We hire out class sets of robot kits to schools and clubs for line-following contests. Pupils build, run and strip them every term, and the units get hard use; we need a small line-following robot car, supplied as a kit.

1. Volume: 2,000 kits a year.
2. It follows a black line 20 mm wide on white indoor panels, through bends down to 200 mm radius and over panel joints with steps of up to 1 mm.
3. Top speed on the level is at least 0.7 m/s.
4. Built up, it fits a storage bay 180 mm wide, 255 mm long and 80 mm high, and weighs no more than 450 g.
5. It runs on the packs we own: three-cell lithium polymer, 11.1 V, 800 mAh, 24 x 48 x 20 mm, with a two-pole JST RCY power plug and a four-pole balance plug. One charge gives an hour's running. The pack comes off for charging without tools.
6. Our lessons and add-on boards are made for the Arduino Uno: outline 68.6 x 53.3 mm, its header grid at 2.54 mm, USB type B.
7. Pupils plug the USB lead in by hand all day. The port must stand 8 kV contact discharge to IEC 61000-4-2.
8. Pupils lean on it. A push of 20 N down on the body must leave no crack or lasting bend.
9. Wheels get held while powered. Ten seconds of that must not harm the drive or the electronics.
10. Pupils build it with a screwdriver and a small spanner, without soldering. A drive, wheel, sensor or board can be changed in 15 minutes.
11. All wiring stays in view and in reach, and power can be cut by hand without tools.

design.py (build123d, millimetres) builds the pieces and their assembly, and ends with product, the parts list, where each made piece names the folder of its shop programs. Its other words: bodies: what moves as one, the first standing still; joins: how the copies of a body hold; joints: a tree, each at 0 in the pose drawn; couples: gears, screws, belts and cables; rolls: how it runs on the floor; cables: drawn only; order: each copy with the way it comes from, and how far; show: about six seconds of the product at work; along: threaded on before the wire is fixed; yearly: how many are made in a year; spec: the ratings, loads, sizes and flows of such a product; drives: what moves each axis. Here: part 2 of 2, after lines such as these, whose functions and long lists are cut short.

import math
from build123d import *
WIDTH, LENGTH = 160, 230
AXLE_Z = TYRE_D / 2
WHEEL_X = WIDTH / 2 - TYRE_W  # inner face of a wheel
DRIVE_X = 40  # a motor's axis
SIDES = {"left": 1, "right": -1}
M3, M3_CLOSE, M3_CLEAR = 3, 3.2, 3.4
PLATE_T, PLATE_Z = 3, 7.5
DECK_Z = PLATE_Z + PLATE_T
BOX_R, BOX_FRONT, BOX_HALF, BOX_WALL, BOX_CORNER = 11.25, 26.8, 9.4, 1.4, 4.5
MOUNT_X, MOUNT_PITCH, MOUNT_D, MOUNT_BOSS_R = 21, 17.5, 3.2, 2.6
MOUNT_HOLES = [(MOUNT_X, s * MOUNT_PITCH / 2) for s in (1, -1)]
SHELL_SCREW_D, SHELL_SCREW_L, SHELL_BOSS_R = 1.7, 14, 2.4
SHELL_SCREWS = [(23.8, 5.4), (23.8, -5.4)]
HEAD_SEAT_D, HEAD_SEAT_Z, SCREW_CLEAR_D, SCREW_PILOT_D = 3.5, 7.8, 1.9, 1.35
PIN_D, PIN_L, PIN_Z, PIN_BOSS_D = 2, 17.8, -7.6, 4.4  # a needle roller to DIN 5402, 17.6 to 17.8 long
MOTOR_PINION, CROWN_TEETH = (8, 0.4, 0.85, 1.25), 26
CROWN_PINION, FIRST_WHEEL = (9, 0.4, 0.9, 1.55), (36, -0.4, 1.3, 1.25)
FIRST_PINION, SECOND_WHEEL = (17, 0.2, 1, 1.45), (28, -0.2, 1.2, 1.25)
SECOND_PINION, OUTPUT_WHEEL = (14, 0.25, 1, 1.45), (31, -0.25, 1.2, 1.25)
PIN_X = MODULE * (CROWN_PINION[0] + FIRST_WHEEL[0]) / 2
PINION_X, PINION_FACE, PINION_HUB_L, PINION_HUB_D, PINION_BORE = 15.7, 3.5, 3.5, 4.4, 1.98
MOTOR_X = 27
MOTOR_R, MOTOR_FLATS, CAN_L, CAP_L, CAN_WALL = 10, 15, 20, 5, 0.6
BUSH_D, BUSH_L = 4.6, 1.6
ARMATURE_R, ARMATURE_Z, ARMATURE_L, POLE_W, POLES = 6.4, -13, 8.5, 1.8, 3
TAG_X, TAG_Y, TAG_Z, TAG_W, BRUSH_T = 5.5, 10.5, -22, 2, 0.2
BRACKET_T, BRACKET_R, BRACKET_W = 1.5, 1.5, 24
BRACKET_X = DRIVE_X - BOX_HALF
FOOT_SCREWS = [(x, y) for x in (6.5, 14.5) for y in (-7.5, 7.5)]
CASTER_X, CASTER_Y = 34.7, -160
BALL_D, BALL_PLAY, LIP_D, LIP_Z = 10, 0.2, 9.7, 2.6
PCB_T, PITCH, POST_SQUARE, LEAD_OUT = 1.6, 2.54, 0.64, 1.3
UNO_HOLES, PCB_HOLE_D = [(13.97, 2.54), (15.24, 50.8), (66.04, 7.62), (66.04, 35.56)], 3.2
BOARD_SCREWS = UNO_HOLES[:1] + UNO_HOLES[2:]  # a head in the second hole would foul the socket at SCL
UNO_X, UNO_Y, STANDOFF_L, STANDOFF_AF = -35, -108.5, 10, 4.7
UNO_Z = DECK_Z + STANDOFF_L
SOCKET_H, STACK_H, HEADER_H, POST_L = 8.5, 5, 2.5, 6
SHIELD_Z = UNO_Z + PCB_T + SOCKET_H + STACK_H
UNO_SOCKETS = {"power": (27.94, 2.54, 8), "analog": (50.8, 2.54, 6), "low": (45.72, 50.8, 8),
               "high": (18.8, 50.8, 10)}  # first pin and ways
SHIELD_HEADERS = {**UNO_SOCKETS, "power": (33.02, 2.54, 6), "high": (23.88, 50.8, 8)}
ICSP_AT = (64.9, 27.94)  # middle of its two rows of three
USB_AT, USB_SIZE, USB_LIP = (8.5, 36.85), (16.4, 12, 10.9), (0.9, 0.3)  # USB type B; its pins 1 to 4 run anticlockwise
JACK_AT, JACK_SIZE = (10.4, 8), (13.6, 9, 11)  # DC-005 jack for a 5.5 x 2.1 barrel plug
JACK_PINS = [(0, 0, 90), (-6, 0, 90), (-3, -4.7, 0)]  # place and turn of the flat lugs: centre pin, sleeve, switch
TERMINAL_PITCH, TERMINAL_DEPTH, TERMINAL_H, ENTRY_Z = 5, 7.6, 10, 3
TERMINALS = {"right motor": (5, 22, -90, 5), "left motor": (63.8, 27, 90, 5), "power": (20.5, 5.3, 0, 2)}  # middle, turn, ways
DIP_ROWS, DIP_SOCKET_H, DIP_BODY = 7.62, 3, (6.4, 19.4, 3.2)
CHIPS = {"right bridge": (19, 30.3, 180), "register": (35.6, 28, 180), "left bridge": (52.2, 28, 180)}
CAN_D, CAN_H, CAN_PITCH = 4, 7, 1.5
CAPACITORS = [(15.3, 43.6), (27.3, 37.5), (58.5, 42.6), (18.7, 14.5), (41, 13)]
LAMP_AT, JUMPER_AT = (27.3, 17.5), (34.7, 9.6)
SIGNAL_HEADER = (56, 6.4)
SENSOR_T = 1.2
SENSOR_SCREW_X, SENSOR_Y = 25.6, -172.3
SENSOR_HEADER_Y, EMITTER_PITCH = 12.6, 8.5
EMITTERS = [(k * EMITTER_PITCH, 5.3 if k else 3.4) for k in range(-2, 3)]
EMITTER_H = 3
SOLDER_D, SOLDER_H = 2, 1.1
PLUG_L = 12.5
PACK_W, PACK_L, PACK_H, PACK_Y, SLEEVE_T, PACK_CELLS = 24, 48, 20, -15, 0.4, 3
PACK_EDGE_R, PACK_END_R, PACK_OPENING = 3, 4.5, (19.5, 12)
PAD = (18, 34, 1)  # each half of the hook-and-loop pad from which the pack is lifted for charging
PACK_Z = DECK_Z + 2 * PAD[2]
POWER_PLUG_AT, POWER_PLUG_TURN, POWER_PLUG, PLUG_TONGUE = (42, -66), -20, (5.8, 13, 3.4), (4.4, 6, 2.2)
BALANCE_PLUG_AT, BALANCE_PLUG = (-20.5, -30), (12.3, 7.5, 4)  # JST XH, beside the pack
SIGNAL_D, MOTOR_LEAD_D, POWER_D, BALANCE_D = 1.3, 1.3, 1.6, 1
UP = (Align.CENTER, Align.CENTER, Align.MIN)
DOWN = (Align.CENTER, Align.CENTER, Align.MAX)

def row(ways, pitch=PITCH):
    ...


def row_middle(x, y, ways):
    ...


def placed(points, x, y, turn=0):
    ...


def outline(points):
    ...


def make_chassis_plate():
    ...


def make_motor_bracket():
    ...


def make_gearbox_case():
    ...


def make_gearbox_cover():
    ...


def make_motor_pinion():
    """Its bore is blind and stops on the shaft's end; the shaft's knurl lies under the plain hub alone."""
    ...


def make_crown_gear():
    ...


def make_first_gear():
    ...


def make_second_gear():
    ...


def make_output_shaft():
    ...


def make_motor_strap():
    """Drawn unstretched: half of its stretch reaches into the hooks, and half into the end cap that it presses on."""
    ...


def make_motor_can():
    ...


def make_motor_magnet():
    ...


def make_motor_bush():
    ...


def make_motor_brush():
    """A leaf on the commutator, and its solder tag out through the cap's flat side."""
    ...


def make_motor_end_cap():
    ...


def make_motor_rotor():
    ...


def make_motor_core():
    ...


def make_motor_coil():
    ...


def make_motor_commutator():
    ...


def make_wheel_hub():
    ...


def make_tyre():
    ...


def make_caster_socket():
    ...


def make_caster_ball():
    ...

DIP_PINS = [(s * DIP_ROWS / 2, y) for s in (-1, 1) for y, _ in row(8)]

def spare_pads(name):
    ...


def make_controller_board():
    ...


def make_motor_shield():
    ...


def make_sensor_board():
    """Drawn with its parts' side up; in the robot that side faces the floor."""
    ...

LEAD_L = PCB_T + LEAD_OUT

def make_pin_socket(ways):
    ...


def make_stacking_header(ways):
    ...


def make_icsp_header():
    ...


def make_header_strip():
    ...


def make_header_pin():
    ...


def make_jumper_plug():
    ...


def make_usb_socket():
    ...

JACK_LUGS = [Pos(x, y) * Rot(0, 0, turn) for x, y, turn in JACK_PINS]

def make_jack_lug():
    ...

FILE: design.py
def make_barrel_jack():
    length, width, height = JACK_SIZE
    mouth, axis_z = 0.7 - length, height - width / 2
    with BuildPart() as jack:
        with BuildSketch(Plane.YZ.offset(mouth)):
            Rectangle(width, height, align=(Align.CENTER, Align.MIN))
        extrude(amount=3.5)
        with BuildSketch(Plane.YZ.offset(mouth)):
            Rectangle(width, axis_z, align=(Align.CENTER, Align.MIN))
            with Locations((0, axis_z)):
                Circle(width / 2 - 0.4)
        extrude(amount=length)
        with BuildSketch(Plane.YZ.offset(mouth)):
            with Locations((0, axis_z)):
                Circle(3.15)
                Circle(1, mode=Mode.SUBTRACT)
        extrude(amount=9.5, mode=Mode.SUBTRACT)
        with Locations(*JACK_LUGS):
            add(make_jack_lug(), mode=Mode.SUBTRACT)
    return jack.part


CAGE = (3.4, 4.4, 4.6)


def make_terminal_block(ways):
    """Its wires enter from -y."""
    half = TERMINAL_DEPTH / 2
    with BuildPart() as block:
        with BuildSketch(Plane.YZ):
            add(outline([(-half, 0), (half, 0), (half, 5.5), (2.5, TERMINAL_H), (-2.5, TERMINAL_H), (-half, 6.5)]))
        extrude(amount=ways * TERMINAL_PITCH / 2, both=True)
        with Locations(*row(ways, TERMINAL_PITCH)):
            Cylinder(0.5, TERMINAL_H, align=UP, mode=Mode.SUBTRACT)
            with Locations((0, 0, ENTRY_Z)):
                Box(*CAGE, mode=Mode.SUBTRACT)
                Box(3, TERMINAL_DEPTH, 3.8, align=(Align.CENTER, Align.MAX, Align.CENTER), mode=Mode.SUBTRACT)
            with Locations((0, 0, ENTRY_Z + CAGE[2] / 2)):
                Cylinder(1.9, TERMINAL_H, align=UP, mode=Mode.SUBTRACT)
            with Locations((0, half, 6)):  # probe slit
                Box(0.7, 2.6, 1.6, align=UP, mode=Mode.SUBTRACT)
        with Locations(*[(x, y, TERMINAL_H) for x, y in row(ways - 1, TERMINAL_PITCH)]):
            Box(0.4, TERMINAL_DEPTH, 1.2, mode=Mode.SUBTRACT)
    return block.part


def make_terminal_clamp():
    with BuildPart() as clamp:
        with Locations((0, 0, ENTRY_Z)):
            Box(*CAGE)
            Cylinder(1.2, CAGE[1], rotation=(90, 0, 0), mode=Mode.SUBTRACT)
        with Locations((0, 0, ENTRY_Z + CAGE[2] / 2)):
            Cylinder(1.6, 3, align=UP)
            with Locations((0, 0, 3)):
                Box(0.6, 4, 1.4, mode=Mode.SUBTRACT)
        with Locations((0, 0, 1)):
            Cylinder(0.5, LEAD_L + 1, align=DOWN)
    return clamp.part


LEG_T, LEG_W, DIP_Z = 0.26, 0.5, DIP_SOCKET_H + 0.3


def make_chip_socket():
    with BuildPart() as socket:
        Box(DIP_ROWS + PITCH, 8 * PITCH, DIP_SOCKET_H, align=UP)
        with GridLocations(0, 9, 1, 2):
            Box(4, 7, DIP_SOCKET_H, align=UP, mode=Mode.SUBTRACT)
        with Locations(*DIP_PINS):
            Cylinder(0.25, LEAD_L, align=DOWN)
            with Locations((0, 0, DIP_SOCKET_H)):
                Box(LEG_T - 0.04, LEG_W - 0.04, 2.4, align=DOWN, mode=Mode.SUBTRACT)
    return socket.part


def make_chip_legs():
    frame_z = DIP_Z + DIP_BODY[2] / 2
    with BuildPart() as legs:
        with Locations((0, 0, frame_z)):
            Box(2, 7 * PITCH, LEG_T, align=DOWN)
            with GridLocations(0, PITCH, 1, 8):
                Box(DIP_ROWS + LEG_T, 1.3, LEG_T, align=DOWN)
        with Locations(*[(x, y, frame_z) for x, y in DIP_PINS]):
            Box(LEG_T, 1.3, frame_z - DIP_SOCKET_H, align=DOWN)
            Box(LEG_T, LEG_W, frame_z - 1, align=DOWN)
    return legs.part


def make_chip_body(dimple=False):
    with BuildPart() as chip:
        with Locations((0, 0, DIP_Z)):
            Box(*DIP_BODY, align=UP)
        chamfer(chip.edges().group_by(Axis.Z)[-1], 0.3)
        with Locations((0, DIP_BODY[1] / 2, DIP_Z + DIP_BODY[2])):  # notch at pin 1
            Cylinder(0.9, 1.2, mode=Mode.SUBTRACT)
            if dimple:
                with Locations((-1.4, -2.4)):
                    Cylinder(0.8, 0.4, mode=Mode.SUBTRACT)
        add(make_chip_legs(), mode=Mode.SUBTRACT)
    return chip.part


def make_capacitor_can():
    with BuildPart() as can:
        Cylinder(CAN_D / 2, CAN_H, align=UP)
        with Locations(*row(2, CAN_PITCH)):
            Cylinder(0.22, LEAD_L, align=DOWN)
    return can.part


def make_capacitor_sleeve():
    with BuildPart() as sleeve:
        Cylinder(CAN_D / 2 + 0.2, CAN_H + 0.2, align=UP)
        fillet(sleeve.edges().group_by(Axis.Z)[-1], 0.3)
        Cylinder(CAN_D / 2, CAN_H, align=UP, mode=Mode.SUBTRACT)
        Cylinder(CAN_D / 2 - 0.3, 2 * CAN_H, align=UP, mode=Mode.SUBTRACT)
    return sleeve.part


def make_led(height, board):
    with BuildPart() as led:
        Cylinder(1.5, height, align=UP)
        fillet(led.edges().group_by(Axis.Z)[-1], 1.4)
        Cylinder(1.9, 1, align=UP)
        with Locations(*row(2)):
            Box(0.5, 0.5, board + LEAD_OUT, align=DOWN)
    return led.part


def make_solder_joint():
    with BuildPart() as joint:
        Cylinder(SOLDER_D / 2, SOLDER_H, align=UP)
        fillet(joint.edges().group_by(Axis.Z)[-1], SOLDER_D * 0.3)
        Box(0.5, 0.5, SOLDER_H, align=UP, mode=Mode.SUBTRACT)
    return joint.part


def make_power_jumper():
    with BuildPart() as jumper:
        Box(2 * PITCH, 2.5, HEADER_H + POST_L, align=UP)
        with Locations((0, 0, HEADER_H + POST_L)):
            Box(3.8, 1.3, 3, mode=Mode.SUBTRACT)
        with Locations(*[(x, y, -LEAD_L) for x, y in row(2)]):
            Box(POST_SQUARE, POST_SQUARE, LEAD_L + HEADER_H + POST_L - 0.5, align=UP)
    return jumper.part


# ======================================================================== pack and plugs
def pack_shape(inset):
    with BuildPart() as pack:
        with BuildSketch(Plane.XZ):
            RectangleRounded(PACK_W - 2 * inset, PACK_H - 2 * inset, PACK_EDGE_R - inset)
        extrude(amount=PACK_L / 2 - inset, both=True)
        fillet(pack.faces().filter_by(Axis.Y).edges(), PACK_EDGE_R - inset - 0.4)
    return pack.part


def make_pack_sleeve():
    with BuildPart() as sleeve:
        add(pack_shape(0))
        add(pack_shape(SLEEVE_T), mode=Mode.SUBTRACT)
        with BuildSketch(Plane.XZ):
            Ellipse(PACK_OPENING[0] / 2, PACK_OPENING[1] / 2)
        extrude(amount=PACK_L, both=True, mode=Mode.SUBTRACT)
    return sleeve.part


CELL_T, CELL_L = (PACK_H - 2 * SLEEVE_T) / PACK_CELLS, PACK_L - 2 * PACK_END_R


def make_pack_cells():
    with BuildPart() as cells:
        with BuildSketch(Plane.XZ):
            with GridLocations(0, CELL_T, 1, PACK_CELLS):
                RectangleRounded(PACK_W - 2 * SLEEVE_T, CELL_T, PACK_EDGE_R - SLEEVE_T)
        extrude(amount=CELL_L / 2, both=True)
    return cells.part


def make_pack_end():
    """Ribbed glass tape over the cells' tabs."""
    with BuildPart() as end:
        add(pack_shape(SLEEVE_T))
        split(bisect_by=Plane.XZ.offset(CELL_L / 2))
        with Locations((0, SLEEVE_T - PACK_L / 2)):
            with GridLocations(1.5, 0, 12, 1):
                Box(0.4, 0.8, PACK_OPENING[1] + 1, mode=Mode.SUBTRACT)
    return end.part


def make_pad():
    with BuildPart() as pad:
        Box(*PAD, align=UP)
    return pad.part


def make_plug(size, ways=2, mouth=None, tongue=None):
    """A plug's housing along y; its wires enter at +y."""
    with BuildPart() as plug:
        Box(*size)
        chamfer(plug.edges().filter_by(Axis.Y).group_by(Axis.Z)[-1], 0.6)
        with Locations(*[(x, size[1] / 2) for x, _ in row(ways)]):
            Box(2, 8, 2, mode=Mode.SUBTRACT)
        with Locations((0, -size[1] / 2)):
            if mouth:
                Box(*mouth, align=(Align.CENTER, Align.MIN, Align.CENTER), mode=Mode.SUBTRACT)
            if tongue:
                Box(*tongue, align=(Align.CENTER, Align.MAX, Align.CENTER))
    return plug.part


# ======================================================================== fasteners
def make_pan_screw(d, length, head_d, head_h, point=False):
    with BuildPart() as screw:
        Cylinder(head_d / 2, head_h, align=UP)
        fillet(screw.edges().group_by(Axis.Z)[-1], head_h / 2)
        Cylinder(d / 2, length, align=DOWN)
        chamfer(screw.edges().group_by(Axis.Z)[0], d * (0.4 if point else 0.12))
        with Locations((0, 0, head_h)):
            for turn in (0, 90):
                Box(d, d / 4, head_h, rotation=(0, 0, turn), mode=Mode.SUBTRACT)
    return screw.part


def make_hexagon(across_flats, height):
    with BuildPart() as hexagon:
        with BuildSketch():
            RegularPolygon(across_flats / 2, 6, major_radius=False)
            Circle(M3 / 2, mode=Mode.SUBTRACT)
        extrude(amount=height)
    return hexagon.part


def make_gear_pin():
    with BuildPart() as pin:
        Cylinder(PIN_D / 2, PIN_L, align=UP)
        chamfer(pin.edges().filter_by(GeomType.CIRCLE), 0.2)
    return pin.part


# ======================================================================== places
FLIP = Rot(180, 0, 0)
BOXES = [Plane((s * DRIVE_X, 0, AXLE_Z), (0, -1, 0), (-s, 0, 0)).location for s in SIDES.values()]  # covers inboard
MOTORS = [box * Plane((MOTOR_X, 0, 0), (0, -1, 0), (-1, 0, 0)).location for box in BOXES]
WHEELS = [Plane((s * WHEEL_X, 0, AXLE_Z), (0, -s, 0), (s, 0, 0)).location for s in SIDES.values()]
BRACKETS = [Pos(s * BRACKET_X, -MOUNT_X, DECK_Z) * Rot(0, 0, 90 - 90 * s) for s in SIDES.values()]
CASTERS = [Pos(s * CASTER_X, CASTER_Y, 0) for s in SIDES.values()]
UNO, SHIELD = Pos(UNO_X, UNO_Y, UNO_Z), Pos(UNO_X, UNO_Y, SHIELD_Z)
SENSOR = Pos(0, SENSOR_Y, PLATE_Z) * Rot(0, 180, 0)
HEADERS = [Pos(0, SENSOR_Y + SENSOR_HEADER_Y, PLATE_Z), SHIELD * Pos(*SIGNAL_HEADER, PCB_T)]
PLUGS = [header * Pos(x, 0, HEADER_H) for header, first in zip(HEADERS, (0, 2)) for x, _ in row(6)[first:]]
PACK = Pos(0, PACK_Y, PACK_Z + PACK_H / 2)
POWER_PAIR = Pos(*POWER_PLUG_AT, DECK_Z + POWER_PLUG[2] / 2) * Rot(0, 0, POWER_PLUG_TURN)
BALANCER = Pos(*BALANCE_PLUG_AT, DECK_Z + BALANCE_PLUG[2] / 2) * Rot(0, 0, 180)


def on(board, x, y, turn=0):
    return board * Pos(x, y, PCB_T) * Rot(0, 0, turn)


BLOCKS = [on(SHIELD, x, y, turn) for x, y, turn, _ in TERMINALS.values()]

if __name__ == "__main__":
    bracket, case, cover, strap = make_motor_bracket(), make_gearbox_case(), make_gearbox_cover(), make_motor_strap()
    pinion, crown, first, second = make_motor_pinion(), make_crown_gear(), make_first_gear(), make_second_gear()
    shaft, pin, hub, tyre = make_output_shaft(), make_gear_pin(), make_wheel_hub(), make_tyre()
    can, magnet, bush, brush = make_motor_can(), make_motor_magnet(), make_motor_bush(), make_motor_brush()
    end_cap, rotor, coil, commutator = make_motor_end_cap(), make_motor_rotor(), make_motor_coil(), make_motor_commutator()
    core, caster, ball = make_motor_core(), make_caster_socket(), make_caster_ball()
    short_screw, screw, long_screw = (make_pan_screw(M3, length, 5.6, 2.4) for length in (6, 10, 25))
    shell_screw = make_pan_screw(SHELL_SCREW_D, SHELL_SCREW_L, 3.2, 1.4, point=True)
    nut, standoff = make_hexagon(5.5, 2.4), make_hexagon(STANDOFF_AF, STANDOFF_L)
    sockets, stacking = ({ways: make(ways) for ways in (6, 8)} for make in (make_pin_socket, make_stacking_header))
    strip, header_pin, plug = make_header_strip(), make_header_pin(), make_jumper_plug()
    motor_terminal, clamp = make_terminal_block(5), make_terminal_clamp()
    chip_socket, chip, legs = make_chip_socket(), make_chip_body(), make_chip_legs()
    capacitor, sleeve, emitter = make_capacitor_can(), make_capacitor_sleeve(), make_led(EMITTER_H, SENSOR_T)
    pack_end, pad, lug, solder = make_pack_end(), make_pad(), make_jack_lug(), make_solder_joint()
    plug_mouth = (PLUG_TONGUE[0] - 0.04, PLUG_TONGUE[1] + 0.5, PLUG_TONGUE[2] - 0.04)
    bridges = [on(SHIELD, *CHIPS[name]) for name in ("right bridge", "left bridge")]
    assembly = Compound(children=[
        Pos(0, 0, PLATE_Z) * make_chassis_plate(),  # Chassis plate-1
        *[at * bracket for at in BRACKETS],  # Motor bracket
        *[at * Pos(x, y, -PLATE_T) * FLIP * screw for at in BRACKETS for x, y in FOOT_SCREWS],  # Foot screw
        *[at * Pos(x, y, BRACKET_T) * nut for at in BRACKETS for x, y in FOOT_SCREWS],  # Foot nut
        *[at * FLIP * case for at in BOXES],  # Gearbox case
        *[at * cover for at in BOXES],  # Gearbox cover
        *[at * Pos(x, y, HEAD_SEAT_Z) * shell_screw for at in BOXES for x, y in SHELL_SCREWS],  # Gearbox screw
        *[at * Pos(PIN_X, 0, PIN_Z) * pin for at in BOXES],  # Gear pin
        *[at * Pos(PINION_X, 0, 0) * Rot(0, 90, 0) * pinion for at in BOXES],  # Motor pinion
        *[at * Pos(PIN_X, 0, 0) * crown for at in BOXES],  # Crown gear
        *[at * first for at in BOXES],  # First gear
        *[at * Pos(PIN_X, 0, 0) * second for at in BOXES],  # Second gear
        *[at * shaft for at in BOXES],  # Output shaft
        *[at * strap for at in BOXES],  # Motor strap
        *[at * can for at in MOTORS],  # Motor can
        *[at * Rot(0, 0, turn) * magnet for at in MOTORS for turn in (0, 180)],  # Motor magnet
        *[at * Pos(0, 0, z) * bush for at in MOTORS for z in (-CAN_WALL, 1.4 - CAN_L - CAP_L - BUSH_L)],  # Motor bush
        *[at * Pos(0, 0, TAG_Z) * Rot(0, turn, 0) * brush for at in MOTORS for turn in (0, 180)],  # Motor brush
        *[at * end_cap for at in MOTORS],  # Motor end cap
        *[at * rotor for at in MOTORS],  # Motor rotor
        *[at * core for at in MOTORS],  # Motor core
        *[at * Rot(0, 0, 360 * k / POLES) * coil for at in MOTORS for k in range(POLES)],  # Motor coil
        *[at * commutator for at in MOTORS],  # Motor commutator
        *[at * Pos(x, y, -BOX_HALF) * FLIP * long_screw for at in BOXES for x, y in MOUNT_HOLES],  # Motor screw
        *[at * Pos(x, y, BOX_HALF + BRACKET_T) * nut for at in BOXES for x, y in MOUNT_HOLES],  # Motor nut
        *[at * hub for at in WHEELS],  # Wheel hub
        *[at * tyre for at in WHEELS],  # Tyre
        *[at * caster for at in CASTERS],  # Caster socket
        *[at * Pos(0, 0, BALL_D / 2) * ball for at in CASTERS],  # Caster ball
        SENSOR * make_sensor_board(),  # Sensor board-1
        *[SENSOR * Pos(x, y, SENSOR_T) * Rot(0, 0, 90) * emitter for x, y in EMITTERS],  # Infrared emitter
        *[SENSOR * Pos(*at) * FLIP * solder for x, y in EMITTERS for at in placed(row(2), x, y, 90)],  # Solder joint
        *[SENSOR * Pos(x, 0, SENSOR_T) * screw for x, _ in row(2, 2 * SENSOR_SCREW_X)],  # Sensor screw
        *[Pos(x, SENSOR_Y, DECK_Z) * nut for x, _ in row(2, 2 * SENSOR_SCREW_X)],  # Sensor nut
        *[at * strip for at in HEADERS],  # Header strip
        *[at * Pos(x, 0) * header_pin for at in HEADERS for x, _ in row(6)],  # Header pin
        *[at * plug for at in PLUGS],  # Jumper plug
        *[UNO * Pos(x, y, -STANDOFF_L) * standoff for x, y in UNO_HOLES],  # Standoff
        *[UNO * Pos(x, y, -STANDOFF_L - PLATE_T) * FLIP * short_screw for x, y in UNO_HOLES],  # Standoff screw
        *[on(UNO, x, y) * short_screw for x, y in BOARD_SCREWS],  # Board screw
        UNO * make_controller_board(),  # Controller board-1
        on(UNO, *USB_AT) * make_usb_socket(),  # USB socket-1
        on(UNO, *JACK_AT) * make_barrel_jack(),  # Barrel jack-1
        *[on(UNO, *JACK_AT) * at * lug for at in JACK_LUGS],  # Jack lug
        *[on(UNO, *row_middle(*at)) * sockets[8] for at in UNO_SOCKETS.values() if at[2] == 8],  # Long pin socket
        on(UNO, *row_middle(*UNO_SOCKETS["analog"])) * sockets[6],  # Short pin socket-1
        on(UNO, *row_middle(*UNO_SOCKETS["high"])) * make_pin_socket(10),  # Longest pin socket-1
        on(UNO, *ICSP_AT) * make_icsp_header(),  # ICSP header-1
        SHIELD * make_motor_shield(),  # Motor shield-1
        *[SHIELD * Pos(*row_middle(*at)) * FLIP * stacking[8] for at in SHIELD_HEADERS.values() if at[2] == 8],  # Long stacking header
        *[SHIELD * Pos(*row_middle(*at)) * FLIP * stacking[6] for at in SHIELD_HEADERS.values() if at[2] == 6],  # Short stacking header
        *[at * motor_terminal for at in BLOCKS[:2]],  # Motor terminal
        *[at * Pos(x, 0) * clamp for at in BLOCKS[:2] for x, _ in row(5, TERMINAL_PITCH)],  # Motor terminal clamp
        BLOCKS[2] * make_terminal_block(2),  # Power terminal-1
        *[BLOCKS[2] * Pos(x, 0) * clamp for x, _ in row(2, TERMINAL_PITCH)],  # Power terminal clamp
        *[on(SHIELD, *at) * chip_socket for at in CHIPS.values()],  # Chip socket
        *[at * chip for at in bridges],  # Bridge chip
        *[at * legs for at in bridges],  # Bridge chip legs
        on(SHIELD, *CHIPS["register"]) * make_chip_body(dimple=True),  # Register chip-1
        on(SHIELD, *CHIPS["register"]) * legs,  # Register chip legs-1
        *[on(SHIELD, *at) * capacitor for at in CAPACITORS],  # Capacitor
        *[on(SHIELD, *at) * sleeve for at in CAPACITORS],  # Capacitor sleeve
        on(SHIELD, *LAMP_AT) * make_led(5.8, PCB_T),  # Power lamp-1
        on(SHIELD, *JUMPER_AT) * make_power_jumper(),  # Power jumper-1
        Pos(0, PACK_Y, DECK_Z) * pad,  # Hook pad-1
        Pos(0, PACK_Y, DECK_Z + PAD[2]) * pad,  # Loop pad-1
        PACK * make_pack_sleeve(),  # Pack sleeve-1
        PACK * make_pack_cells(),  # Pack cells-1
        *[PACK * Rot(0, 0, turn) * pack_end for turn in (0, 180)],  # Pack end
        POWER_PAIR * Pos(0, POWER_PLUG[1] / 2) * make_plug(POWER_PLUG, tongue=PLUG_TONGUE),  # Pack plug-1
        POWER_PAIR * Rot(0, 0, 180) * Pos(0, POWER_PLUG[1] / 2) * make_plug(POWER_PLUG, mouth=plug_mouth),  # Lead socket-1
        BALANCER * make_plug(BALANCE_PLUG, PACK_CELLS + 1),  # Balance plug-1
    ])


# ======================================================================== wiring
def spot(place, x=0, y=0, z=0):
    return tuple((place * Pos(x, y, z)).position)


def wire(d, colour, leaves, points, arrives):
    """A lead on the chassis that runs smoothly through its points."""
    ps = [Vector(p) for p in points]
    ways = [Vector(leaves), *((b - a).normalized() + (c - b).normalized() for a, b, c in zip(ps, ps[1:], ps[2:])), Vector(arrives)]
    listed = lambda v: [round(n, 2) for n in v]
    return {"d": d, "finish": colour + " plastic",
            "through": [["chassis", listed(p), listed(w.normalized())] for p, w in zip(ps, ways)]}


def sensor_wire(k, colour):
    """The k-th wire of the ribbon: up from the nose, in front of the controller, and down onto the shield."""
    n = k - 2.5
    run = [spot(PLUGS[k], z=PLUG_L - 3), spot(PLUGS[k], z=PLUG_L + 1.5), (2 + 1.8 * n, -153, 33), (8 + 1.6 * n, -137, 43),
           (15 + 1.8 * n, -120, 53), (19.5 + 2.2 * n, -110, 61.5)]
    if k < 2:
        x, y, z = spot(SHIELD, *spare_pads("GND" if k else "+5V")[k], PCB_T)
        end = [(x, y - 1.2, 57), (x, y, z + 4), (x, y, z - 0.2)]
    else:
        x, y, z = spot(PLUGS[4 + k], z=PLUG_L)
        end = [(x, y - 1.1, 59), (x, y, z + 1), (x, y, z - 3)]
    return wire(SIGNAL_D, colour, (0, 0, 1), run + end, (0, 0, -1))


def entry(block, ways, k):
    """At a terminal's k-th mouth, and inside its clamp."""
    x = row(ways, TERMINAL_PITCH)[k][0]
    return [spot(block, x, -TERMINAL_DEPTH / 2, ENTRY_Z), spot(block, x, 0, ENTRY_Z)]


def tag(motor, s):
    return spot(motor, s * TAG_X, TAG_Y - 0.5, TAG_Z - TAG_W / 2)


def pole(s, end):
    """Inside one way of the mated power plug, and just outside it."""
    return [spot(POWER_PAIR, s * PITCH / 2, end * y) for y in (POWER_PLUG[1] - 3, POWER_PLUG[1] + 2.5)]


def pack_lead(s, colour):
    """From the pack, between it and the controller, and in a slack loop to the rear end of the power plug."""
    turn = [spot(POWER_PAIR, -LOOP_R + (LOOP_R + s * PITCH / 2) * math.cos(a), POWER_PLUG[1] + 0.5 + (LOOP_R + s * PITCH / 2) * math.sin(a))
            for a in (math.pi / 2, 0)]
    run = [(-3.5 + s, PACK_FRONT, 19.5), (-1.5 + s, -46 + 0.6 * s, 16.5), (7 + 0.5 * s, -50.5 + s, 13),
           (20, -50.5 + 1.1 * s, 12.2), (32, -48 + 1.1 * s, 12.2)]
    return wire(POWER_D, colour, FORWARD, [*run, *turn, pole(s, 1)[0]], PLUG_INWARD)


PACK_FRONT = PACK_Y - PACK_L / 2 + SLEEVE_T

FORWARD, BACK, TO_LEFT, TO_RIGHT, SINKING = (0, -1, 0), (0, 1, 0), (1, 0, 0), (-1, 0, 0), (0, -1, -0.8)
PLUG_INWARD, LOOP_R = tuple(Vector(FORWARD).rotate(Axis.Z, POWER_PLUG_TURN)), 6.5
RED_POLE = 1  # the side of the power plug that carries plus, in both its halves
RED, BLACK, YELLOW = "#c8201c", "#1c1c1c", "#d9a514"
# Rails and what hangs on them:
#   11.1 V (12.6 full; 0.6 A running): pack, 0.33 mm2 pair, 3 A power plug, 0.33 mm2 pair, power terminal, resettable fuse
#     (holds 1.5 A, trips at 3 A), both L293D; by the power jumper and VIN to the regulator. The fuse carries both channels at
#     their rating and guards plug, leads and tracks against a short.
#   5 V (AMS1117; 0.13 A taken, 1 W lost into its copper): controller, shift register, bridge logic, and by the white and black
#     wires the sensor board.
#   USB (5 V, 0.5 A fuse): feeds the 5 V rail through a diode for programming. A TVS array behind the socket clamps
#     both data lines and VBUS.
#   Right motor: first L293D, terminal M1, red and yellow 0.25 mm2 leads; left motor: second L293D, terminal M4, likewise.
#     A channel gives 0.6 A, 1.2 A peak; a stalled motor of 8.6 ohms takes 1.2 A at full duty. The duty is to be held to 6 V mean.
#     Stalled at that duty it takes 0.7 A. In a stall the L293D's own thermal shutdown guards the bridge.
#   The pack is a plain hobby pack with no cut-off of its own: it is unplugged after each run, lifted off its pad and charged
#     by its power and balance plugs.
#   The kit has no brakes, encoders, switch or stop button: the power plug is drawn out at the left edge and pulled apart.
CABLES = [
    *[sensor_wire(k, colour) for k, colour in enumerate(("#e4e0d8", BLACK, "#6b4a2c", RED, "#ea5a1e", "#d8c828"))],
    pack_lead(RED_POLE, RED), pack_lead(-RED_POLE, BLACK),
    # Round the controller's left side and across its front to the power terminal
    *[wire(POWER_D, colour, PLUG_INWARD, [*pole(s, -1), (37.2 + 1.2 * s, -92, 15), (36.7 + 1.2 * s, -104, 19.5),
                                          (30.5 + 0.9 * s, -115.5 - 0.9 * s, 24), (15, -118 - 1.2 * s, 27), (-3, -118 - 1.2 * s, 32),
                                          (-12 - 2 * s, -115.5 - s, 38), *entry(BLOCKS[2], 2, way)], BACK)
      for s, colour, way in ((RED_POLE, RED, 0), (-RED_POLE, BLACK, 1))],
    *[wire(BALANCE_D, colour, FORWARD, [(-7 + 0.1 * x, PACK_FRONT, 21.5 - 0.42 * x), (-8 + 0.4 * x, -45 - 0.5 * x, 18 - 0.35 * x),
                                        (-13.9 - 0.5 * x, -48.5 - 0.9 * x, 14.5 - 0.1 * x), (-20.2 - 0.95 * x, -43.5 - 0.5 * x, 12.6),
                                        *(spot(BALANCER, x, BALANCE_PLUG[1] / 2 + y) for y in (1.5, -3))], BACK)
      for (x, _), colour in zip(row(PACK_CELLS + 1), (RED, BLACK, BLACK, BLACK))],
    wire(MOTOR_LEAD_D, RED, SINKING, [tag(MOTORS[1], 1), (-29.5, -55.5, 33.3), (-31.5, -61, 33.6), (-36, -65.5, 34.8), (-39.6, -70.3, 36.8),
                                      (-38.3, -75.1, 39.2), *entry(BLOCKS[0], 5, 0)], TO_LEFT),
    wire(MOTOR_LEAD_D, YELLOW, FORWARD, [tag(MOTORS[1], -1), (-31.5, -55.5, 26), (-35.5, -60, 30.5), (-39, -64.5, 36.8), (-41.8, -74, 40.6),
                                         (-39.7, -80.2, 40.6), *entry(BLOCKS[0], 5, 1)], TO_LEFT),
    wire(MOTOR_LEAD_D, RED, SINKING, [tag(MOTORS[0], -1), (30.5, -55.5, 32.3), (34, -61, 31), (38, -66, 33.5), (36.8, -70.3, 38.6),
                                      *entry(BLOCKS[1], 5, 4)], TO_RIGHT),
    wire(MOTOR_LEAD_D, YELLOW, FORWARD, [tag(MOTORS[0], 1), (31.5, -56, 25.2), (35.5, -63, 26.5), (38.5, -71, 31.5), (37, -75.8, 38.3),
                                         *entry(BLOCKS[1], 5, 3)], TO_RIGHT),
]


# ======================================================================== product
def copies(name, *numbers):
    return [f"{name}-{n}" for n in numbers]


def upto(name, count):
    return copies(name, *range(1, count + 1))


def nth(name, k, each):
    """The k-th set (from 1) of so many copies."""
    return copies(name, *range((k - 1) * each + 1, k * each + 1))


def made(folder, material, finish, **more):
    return {"folder": folder, "material": material, "finish": finish, **more}


def bought(name, material, finish, grams, **more):
    return {"bought": name, "material": material, "finish": finish, "grams": grams, **more}


def put(names, way=None, travel=20):
    names = [names] if isinstance(names, str) else names
    return {"put": names, "from": list(way), "travel": travel} if way else {"put": names}


ABOVE, BELOW = (0, 0, 1), (0, 0, -1)
MOTOR_UNIT = "DC motor 130 with knurled shaft, brushed, 6 to 12 V, 12000 rpm and 0.7 A stall at 6 V"
PACK_UNIT = "lithium polymer pack 3S 11.1 V 800 mAh 25 C"
PAD_UNIT = "self-adhesive hook-and-loop pad, 2 mm mated"
JACK_UNIT = "barrel jack DC-005, 5.5 x 2.1, 2.5 A"
MOTOR_PARTS = {"Motor can": 1, "Motor magnet": 2, "Motor bush": 2, "Motor brush": 2, "Motor end cap": 1, "Motor rotor": 1,
               "Motor core": 1, "Motor coil": POLES, "Motor commutator": 1}
STAGES = [("second gear", "Second gear", "wheel", "Output shaft", -OUTPUT_WHEEL[0] / SECOND_PINION[0]),
          ("first gear", "First gear", "second gear", "Second gear", -SECOND_WHEEL[0] / FIRST_PINION[0]),
          ("crown gear", "Crown gear", "first gear", "First gear", -FIRST_WHEEL[0] / CROWN_PINION[0]),
          ("rotor", "Motor pinion", "crown gear", "Crown gear", CROWN_TEETH / MOTOR_PINION[0])]
bodies, joints, couples, drives, joins, gearmotors = {"chassis": ["Chassis plate-1"]}, [], [], [], [], []
for k, (side, s) in enumerate(SIDES.items(), 1):
    bodies[f"{side} wheel"] = [f"Output shaft-{k}", f"Wheel hub-{k}", f"Tyre-{k}"]
    bodies[f"{side} rotor"] = [f"Motor rotor-{k}", f"Motor core-{k}", f"Motor commutator-{k}", f"Motor pinion-{k}",
                               *nth("Motor coil", k, POLES)]
    bodies[f"{side} ball"] = [f"Caster ball-{k}"]
    for body, piece, *_ in STAGES[:3]:
        bodies[f"{side} {body}"] = [f"{piece}-{k}"]
    for body, x, axis in (("wheel", 0, TO_LEFT), ("second gear", PIN_X, TO_LEFT), ("first gear", 0, TO_LEFT),
                          ("crown gear", PIN_X, TO_LEFT), ("rotor", MOTOR_X, (0, s, 0))):
        joints.append({"name": f"{side} {body}", "type": "hinge", "on": "chassis", "moves": f"{side} {body}",
                       "at": [s * DRIVE_X, -x, AXLE_Z], "axis": list(axis)})
    joints.append({"name": f"{side} caster", "type": "ball", "on": "chassis", "moves": f"{side} ball",
                   "at": [s * CASTER_X, CASTER_Y, BALL_D / 2], "axis": list(TO_LEFT), "slack": True})
    couples += [{"follows": f"{side} {body}", "drive": f"{side} {driver}", "ratio": ratio, "between": [f"{piece}-{k}", f"{mate}-{k}"]}
                for body, piece, driver, mate, ratio in STAGES]
    # At 6 V: 2.5 mN m at stall, 47.4 to 1, and 70% through the greased meshes and journals give 0.08 N m; 250 rpm unloaded
    drives.append({"joint": f"{side} wheel", "by": [f"Motor can-{k}", f"Motor rotor-{k}"], "rated": 0.025, "peak": 0.08, "speed": 1500})
    joins += [[f"Motor pinion-{k}", f"Motor rotor-{k}", "press"],
              [f"Wheel hub-{k}", f"Output shaft-{k}", "press"], [f"Tyre-{k}", f"Wheel hub-{k}", "overmould"],
              [f"Caster socket-{k}", "Chassis plate-1", "press"],
              [f"Motor strap-{k}", f"Gearbox case-{k}", "snap"], [f"Motor strap-{k}", f"Gearbox cover-{k}", "snap"]]
    inboard = (-s, 0, 0)
    # Before the cover goes on, all teeth, the pin and the shaft's journals get 0.3 g of silicone PTFE grease, NLGI 2
    gearmotors += [
        {"group": f"{side} motor", "steps": [put([c for name, each in MOTOR_PARTS.items() for c in nth(name, k, each)]),
                                             put(f"Motor pinion-{k}", BACK, 10)]},
        {"group": f"{side} gearmotor", "steps": [
            put(f"Gearbox case-{k}"), put(f"Gear pin-{k}", inboard), put(f"Crown gear-{k}", inboard), put(f"@{side} motor", inboard),
            put(f"First gear-{k}", inboard), put(f"Second gear-{k}", inboard), put(f"Output shaft-{k}", inboard, 35),
            put(f"Gearbox cover-{k}", inboard, 25), put(nth("Gearbox screw", k, 2), inboard), put(f"Motor strap-{k}", FORWARD, 30)]},
        put(f"@{side} gearmotor", (s, 0, 0), 30), put(nth("Motor screw", k, 2), (s, 0, 0), 30), put(nth("Motor nut", k, 2), inboard, 6)]

SOCKETS = upto("Long pin socket", 2) + ["Short pin socket-1", "Longest pin socket-1"]
STACKING = ["Short stacking header-1", "Long stacking header-1", "Long stacking header-2", "Short stacking header-2"]
MATED = [("Short stacking header-1", "Long pin socket-1"), ("Short stacking header-2", "Short pin socket-1"),
         ("Long stacking header-1", "Long pin socket-2"), ("Long stacking header-2", "Longest pin socket-1")]
SOLDERED = {
    "Controller board-1": SOCKETS + ["USB socket-1", "ICSP header-1", *upto("Jack lug", len(JACK_PINS))],
    "Motor shield-1": STACKING + upto("Motor terminal clamp", 10) + upto("Power terminal clamp", 2) + upto("Chip socket", 3)
    + upto("Capacitor", len(CAPACITORS)) + nth("Header pin", 2, 6) + ["Power lamp-1", "Power jumper-1"],
    "Sensor board-1": upto("Infrared emitter", len(EMITTERS)) + upto("Solder joint", 2 * len(EMITTERS)) + nth("Header pin", 1, 6)}
SEATED = [("Bridge chip-1", "Bridge chip legs-1"), ("Register chip-1", "Register chip legs-1"), ("Bridge chip-2", "Bridge chip legs-2")]
joins += [[part, board, "solder"] for board, parts in SOLDERED.items() for part in parts]
joins += [[header, socket, "press"] for header, socket in MATED]
joins += [[legs, f"Chip socket-{k}", "press"] for k, (_, legs) in enumerate(SEATED, 1)]
joins += [[f"Jumper plug-{k}", f"Header pin-{k if k <= 6 else k + 2}", "press"] for k in range(1, len(PLUGS) + 1)]
# The pack's plugs lie loose on the plate, tethered by their leads
joins += [["Hook pad-1", "Chassis plate-1", "glue"], ["Pack sleeve-1", "Loop pad-1", "glue"], ["Pack plug-1", "Lead socket-1", "press"],
          ["Lead socket-1", "Chassis plate-1", "rests"], ["Balance plug-1", "Chassis plate-1", "rests"]]

order = [
    put("Chassis plate-1"),
    *[{"group": f"{side} caster", "steps": [put(f"Caster socket-{k}"), put(f"Caster ball-{k}", BELOW, 12)]} for k, side in enumerate(SIDES, 1)],
    *[put(f"@{side} caster", BELOW) for side in SIDES],
    put(upto("Motor bracket", 2), ABOVE), put(upto("Foot screw", 8), BELOW), put(upto("Foot nut", 8), ABOVE, 8),
    put(upto("Standoff screw", 4), BELOW), put(upto("Standoff", 4), ABOVE),
    {"group": "sensor", "steps": [put("Sensor board-1"), put(upto("Infrared emitter", len(EMITTERS)), BELOW),
                                  put(upto("Solder joint", 2 * len(EMITTERS)), ABOVE, 5),
                                  put(["Header strip-1", *nth("Header pin", 1, 6)], ABOVE)]},
    put("@sensor", BELOW), put(upto("Sensor screw", 2), BELOW), put(upto("Sensor nut", 2), ABOVE),
    *gearmotors,
    {"group": "power plug", "steps": [put("Lead socket-1"), put("Pack plug-1", [-n for n in PLUG_INWARD], 10)]},
    {"group": "controller", "steps": [put("Controller board-1"), put(SOCKETS + ["USB socket-1", "ICSP header-1"], ABOVE),
                                      put(["Barrel jack-1", *upto("Jack lug", len(JACK_PINS))], ABOVE)]},
    put("@controller", ABOVE, 40), put(upto("Board screw", 3), ABOVE),
    {"group": "shield", "steps": [
        put("Motor shield-1"), put(upto("Chip socket", 3) + ["Power lamp-1", "Power jumper-1"], ABOVE),
        *[put([f"Capacitor-{k}", f"Capacitor sleeve-{k}"], ABOVE) for k in range(1, len(CAPACITORS) + 1)],
        *[put([f"Motor terminal-{k}", *nth("Motor terminal clamp", k, 5)], ABOVE) for k in (1, 2)],
        put(["Power terminal-1", *upto("Power terminal clamp", 2)], ABOVE), put(["Header strip-2", *nth("Header pin", 2, 6)], ABOVE),
        put(STACKING, BELOW), *[put(list(pair), ABOVE) for pair in SEATED]]},
    put("@shield", ABOVE, 30),
    *[put(f"Jumper plug-{k}", ABOVE) for k in range(1, len(PLUGS) + 1)],
    put(["Hook pad-1", "Loop pad-1"], ABOVE), put(["Pack sleeve-1", "Pack cells-1", *upto("Pack end", 2)], ABOVE, 40),
    put("Balance plug-1", ABOVE, 40), put("@power plug", TO_LEFT, 30),
    # The tyre is two-part silicone, poured round its hub and cured at room temperature
    *[step for k, (side, s) in enumerate(SIDES.items(), 1) for step in (
        {"group": f"{side} wheel", "steps": [put(f"Wheel hub-{k}"), {"put": [f"Tyre-{k}"], "in_place": "poured"}]},
        put(f"@{side} wheel", (s, 0, 0)))],
]

GEAR_WHITE, BOX_YELLOW, BLACK_PLASTIC, PLUG_RED = "#f0ebe0 plastic", "#ecc012 plastic", "black plastic", "#e83a38 plastic"
product = {
    "name": "Line follower robot kit",
    "yearly": 2000,
    "pieces": {
        "Chassis plate": made("chassis_plate", "polycarbonate", "#fcc800 plastic"),
        "Motor bracket": made("motor_bracket", "steel DC01", "#1f4478 paint"),
        "Gearbox case": made("gearbox_case", "ABS", BOX_YELLOW),
        "Gearbox cover": made("gearbox_cover", "ABS", BOX_YELLOW),
        "Motor pinion": made("motor_pinion", "acetal (POM)", GEAR_WHITE),
        "Crown gear": made("crown_gear", "PA6", GEAR_WHITE),
        "First gear": made("first_gear", "acetal (POM)", GEAR_WHITE),
        "Second gear": made("second_gear", "PA6", GEAR_WHITE),
        "Output shaft": made("output_shaft", "acetal (POM)", GEAR_WHITE),
        "Motor strap": made("motor_strap", "TPU", "clear", flexible=True),
        "Wheel hub": made("wheel_hub", "ABS", "#f8b810 plastic"),
        "Tyre": made("tyre", "silicone", "#323338 plastic"),
        "Caster socket": made("caster_socket", "PP", "#f6e2bc plastic", flexible=True),
        "Sensor board": made("sensor_board", "FR4", "red plastic"),
        "Controller board": made("controller_board", "FR4", "#12385c plastic"),
        "Motor shield": made("motor_shield", "FR4", "#1c5078 plastic"),
        "Motor can": bought(MOTOR_UNIT, "steel DC01", "zinc steel", 5),
        "Motor magnet": bought(MOTOR_UNIT, "ferrite", "dark grey plastic", 1.9),
        "Motor bush": bought(MOTOR_UNIT, "sintered bronze", "bronze", 0.15),
        "Motor brush": bought(MOTOR_UNIT, "phosphor bronze", "copper", 0.05),
        "Motor end cap": bought(MOTOR_UNIT, "PA6", BLACK_PLASTIC, 1),
        "Motor rotor": bought(MOTOR_UNIT, "steel C45", "steel", 1),
        "Motor core": bought(MOTOR_UNIT, "electrical steel M400-50A", "steel", 3.7),
        "Motor coil": bought(MOTOR_UNIT, "copper", "copper", 0.7),
        "Motor commutator": bought(MOTOR_UNIT, "copper", "copper", 0.3),
        "Gear pin": bought(f"needle roller DIN 5402 {PIN_D} x {PIN_L}", "bearing steel 100Cr6", "steel", 0.44),
        "Gearbox screw": {"bought": f"TAPPING {SHELL_SCREW_D}x{SHELL_SCREW_L}"},
        "Motor screw": {"bought": "ISO7045 M3x25"},
        **{name: {"bought": "ISO7045 M3x10"} for name in ("Foot screw", "Sensor screw")},
        **{name: {"bought": "ISO7045 M3x6"} for name in ("Standoff screw", "Board screw")},
        **{name: {"bought": "ISO4032 M3"} for name in ("Foot nut", "Motor nut", "Sensor nut")},
        "Standoff": bought("hexagon spacer M3 x 10, tapped through", "brass C360", "brass", 1,
                           threads=[{"male": False, "d": M3, "pitch": 0.5, "from": [0, 0, 0], "to": [0, 0, STANDOFF_L]}]),
        "Caster ball": bought("acetal ball 10 mm", "acetal (POM)", "white plastic", 0.75),
        "Infrared emitter": bought("infrared LED 940 nm, 3 mm low dome, 20 mA", "epoxy", "clear", 0.1),
        "Solder joint": bought("lead-free solder Sn99Cu1", "tin", "tin", 0.02),
        "Header strip": bought("pin header 1 x 6, 2.54 mm, 3 A", "PBT-GF30", BLACK_PLASTIC, 0.15),
        "Header pin": bought("pin header 1 x 6, 2.54 mm, 3 A", "brass C260", "brass", 0.04),
        "Jumper plug": bought("jumper wire plug, one way, female, 2.54 mm", "PA6", "#241c16 plastic", 0.15),
        "USB socket": bought("USB type B socket, right angle", "brass C260", "nickel", 3.4),
        "Barrel jack": bought(JACK_UNIT, "PBT-GF30", BLACK_PLASTIC, 1.3),
        "Jack lug": bought(JACK_UNIT, "brass C260", "tin", 0.07),
        "Long pin socket": bought("pin socket 1 x 8, 2.54 mm, 3 A", "PBT-GF30", BLACK_PLASTIC, 0.7),
        "Short pin socket": bought("pin socket 1 x 6, 2.54 mm, 3 A", "PBT-GF30", BLACK_PLASTIC, 0.5),
        "Longest pin socket": bought("pin socket 1 x 10, 2.54 mm, 3 A", "PBT-GF30", BLACK_PLASTIC, 0.9),
        "ICSP header": bought("pin header 2 x 3, 2.54 mm, 3 A", "PBT-GF30", BLACK_PLASTIC, 0.4),
        "Long stacking header": bought("board spacer header 1 x 8, 2.54 mm, 3 A", "PBT-GF30", BLACK_PLASTIC, 0.6),
        "Short stacking header": bought("board spacer header 1 x 6, 2.54 mm, 3 A", "PBT-GF30", BLACK_PLASTIC, 0.45),
        "Motor terminal": bought("screw terminal, five ways, 5.0 mm, 10 A", "PA6", "#3f6cc4 plastic", 1.3),
        "Motor terminal clamp": bought("screw terminal, five ways, 5.0 mm, 10 A", "brass C260", "nickel", 0.55),
        "Power terminal": bought("screw terminal, two ways, 5.0 mm, 10 A", "PA6", "#3f6cc4 plastic", 0.5),
        "Power terminal clamp": bought("screw terminal, two ways, 5.0 mm, 10 A", "brass C260", "nickel", 0.55),
        "Chip socket": bought("DIP-16 socket", "PBT-GF30", BLACK_PLASTIC, 0.8),
        "Bridge chip": bought("L293D dual H-bridge, DIP-16, 0.6 A, 1.2 A peak", "epoxy", "#38383a plastic", 0.7),
        "Bridge chip legs": bought("L293D dual H-bridge, DIP-16, 0.6 A, 1.2 A peak", "copper", "tin", 0.35),
        "Register chip": bought("74HC595 shift register, DIP-16", "epoxy", "#38383a plastic", 0.7),
        "Register chip legs": bought("74HC595 shift register, DIP-16", "copper", "tin", 0.35),
        "Capacitor": bought("electrolytic capacitor 47 uF 16 V, 4 x 7", "aluminium 1050-H14", "aluminium", 0.2),
        "Capacitor sleeve": bought("electrolytic capacitor 47 uF 16 V, 4 x 7", "PET", BLACK_PLASTIC, 0.03),
        "Power lamp": bought("green LED, 3 mm, 20 mA", "epoxy", "#2f9a3c plastic", 0.15),
        "Power jumper": bought("two-pin header with shunt, 2.54 mm, 3 A", "PBT-GF30", BLACK_PLASTIC, 0.25),
        **{name: bought(PAD_UNIT, "PA6", BLACK_PLASTIC, 0.2) for name in ("Hook pad", "Loop pad")},
        "Pack sleeve": bought(PACK_UNIT, "PVC", "#2258c0 plastic", 2.5),
        "Pack cells": bought(PACK_UNIT, "lithium polymer pouch", "aluminium", 51),
        "Pack end": bought(PACK_UNIT, "glass tape", "#d88a20 plastic", 2),
        "Pack plug": bought("JST RCY plug, two poles, 3 A", "PA6", PLUG_RED, 0.5),
        "Lead socket": bought("JST RCY socket, two poles, 3 A", "PA6", PLUG_RED, 0.4),
        "Balance plug": bought("JST XH balance plug, four poles, 3 A", "PA6", "white plastic", 0.3),
    },
    "bodies": bodies,
    "joins": joins,
    "joints": joints,
    "couples": couples,
    "drives": drives,
    "rolls": {"along": list(FORWARD), "wheels": [[f"{side} wheel", f"Tyre-{k}"] for k, side in enumerate(SIDES, 1)]},
    "cables": CABLES,
    "order": order,
    "show": [{"light": True, "seconds": 0.5}, {"move": {"roll": 400}, "seconds": 3}, {"move": {"roll": 0}, "seconds": 2.5}],
    "spec": {"size": [WIDTH, LENGTH, None], "grams": 380, "volts": 11.1, "watts": 7, "run_hours": 1},
}
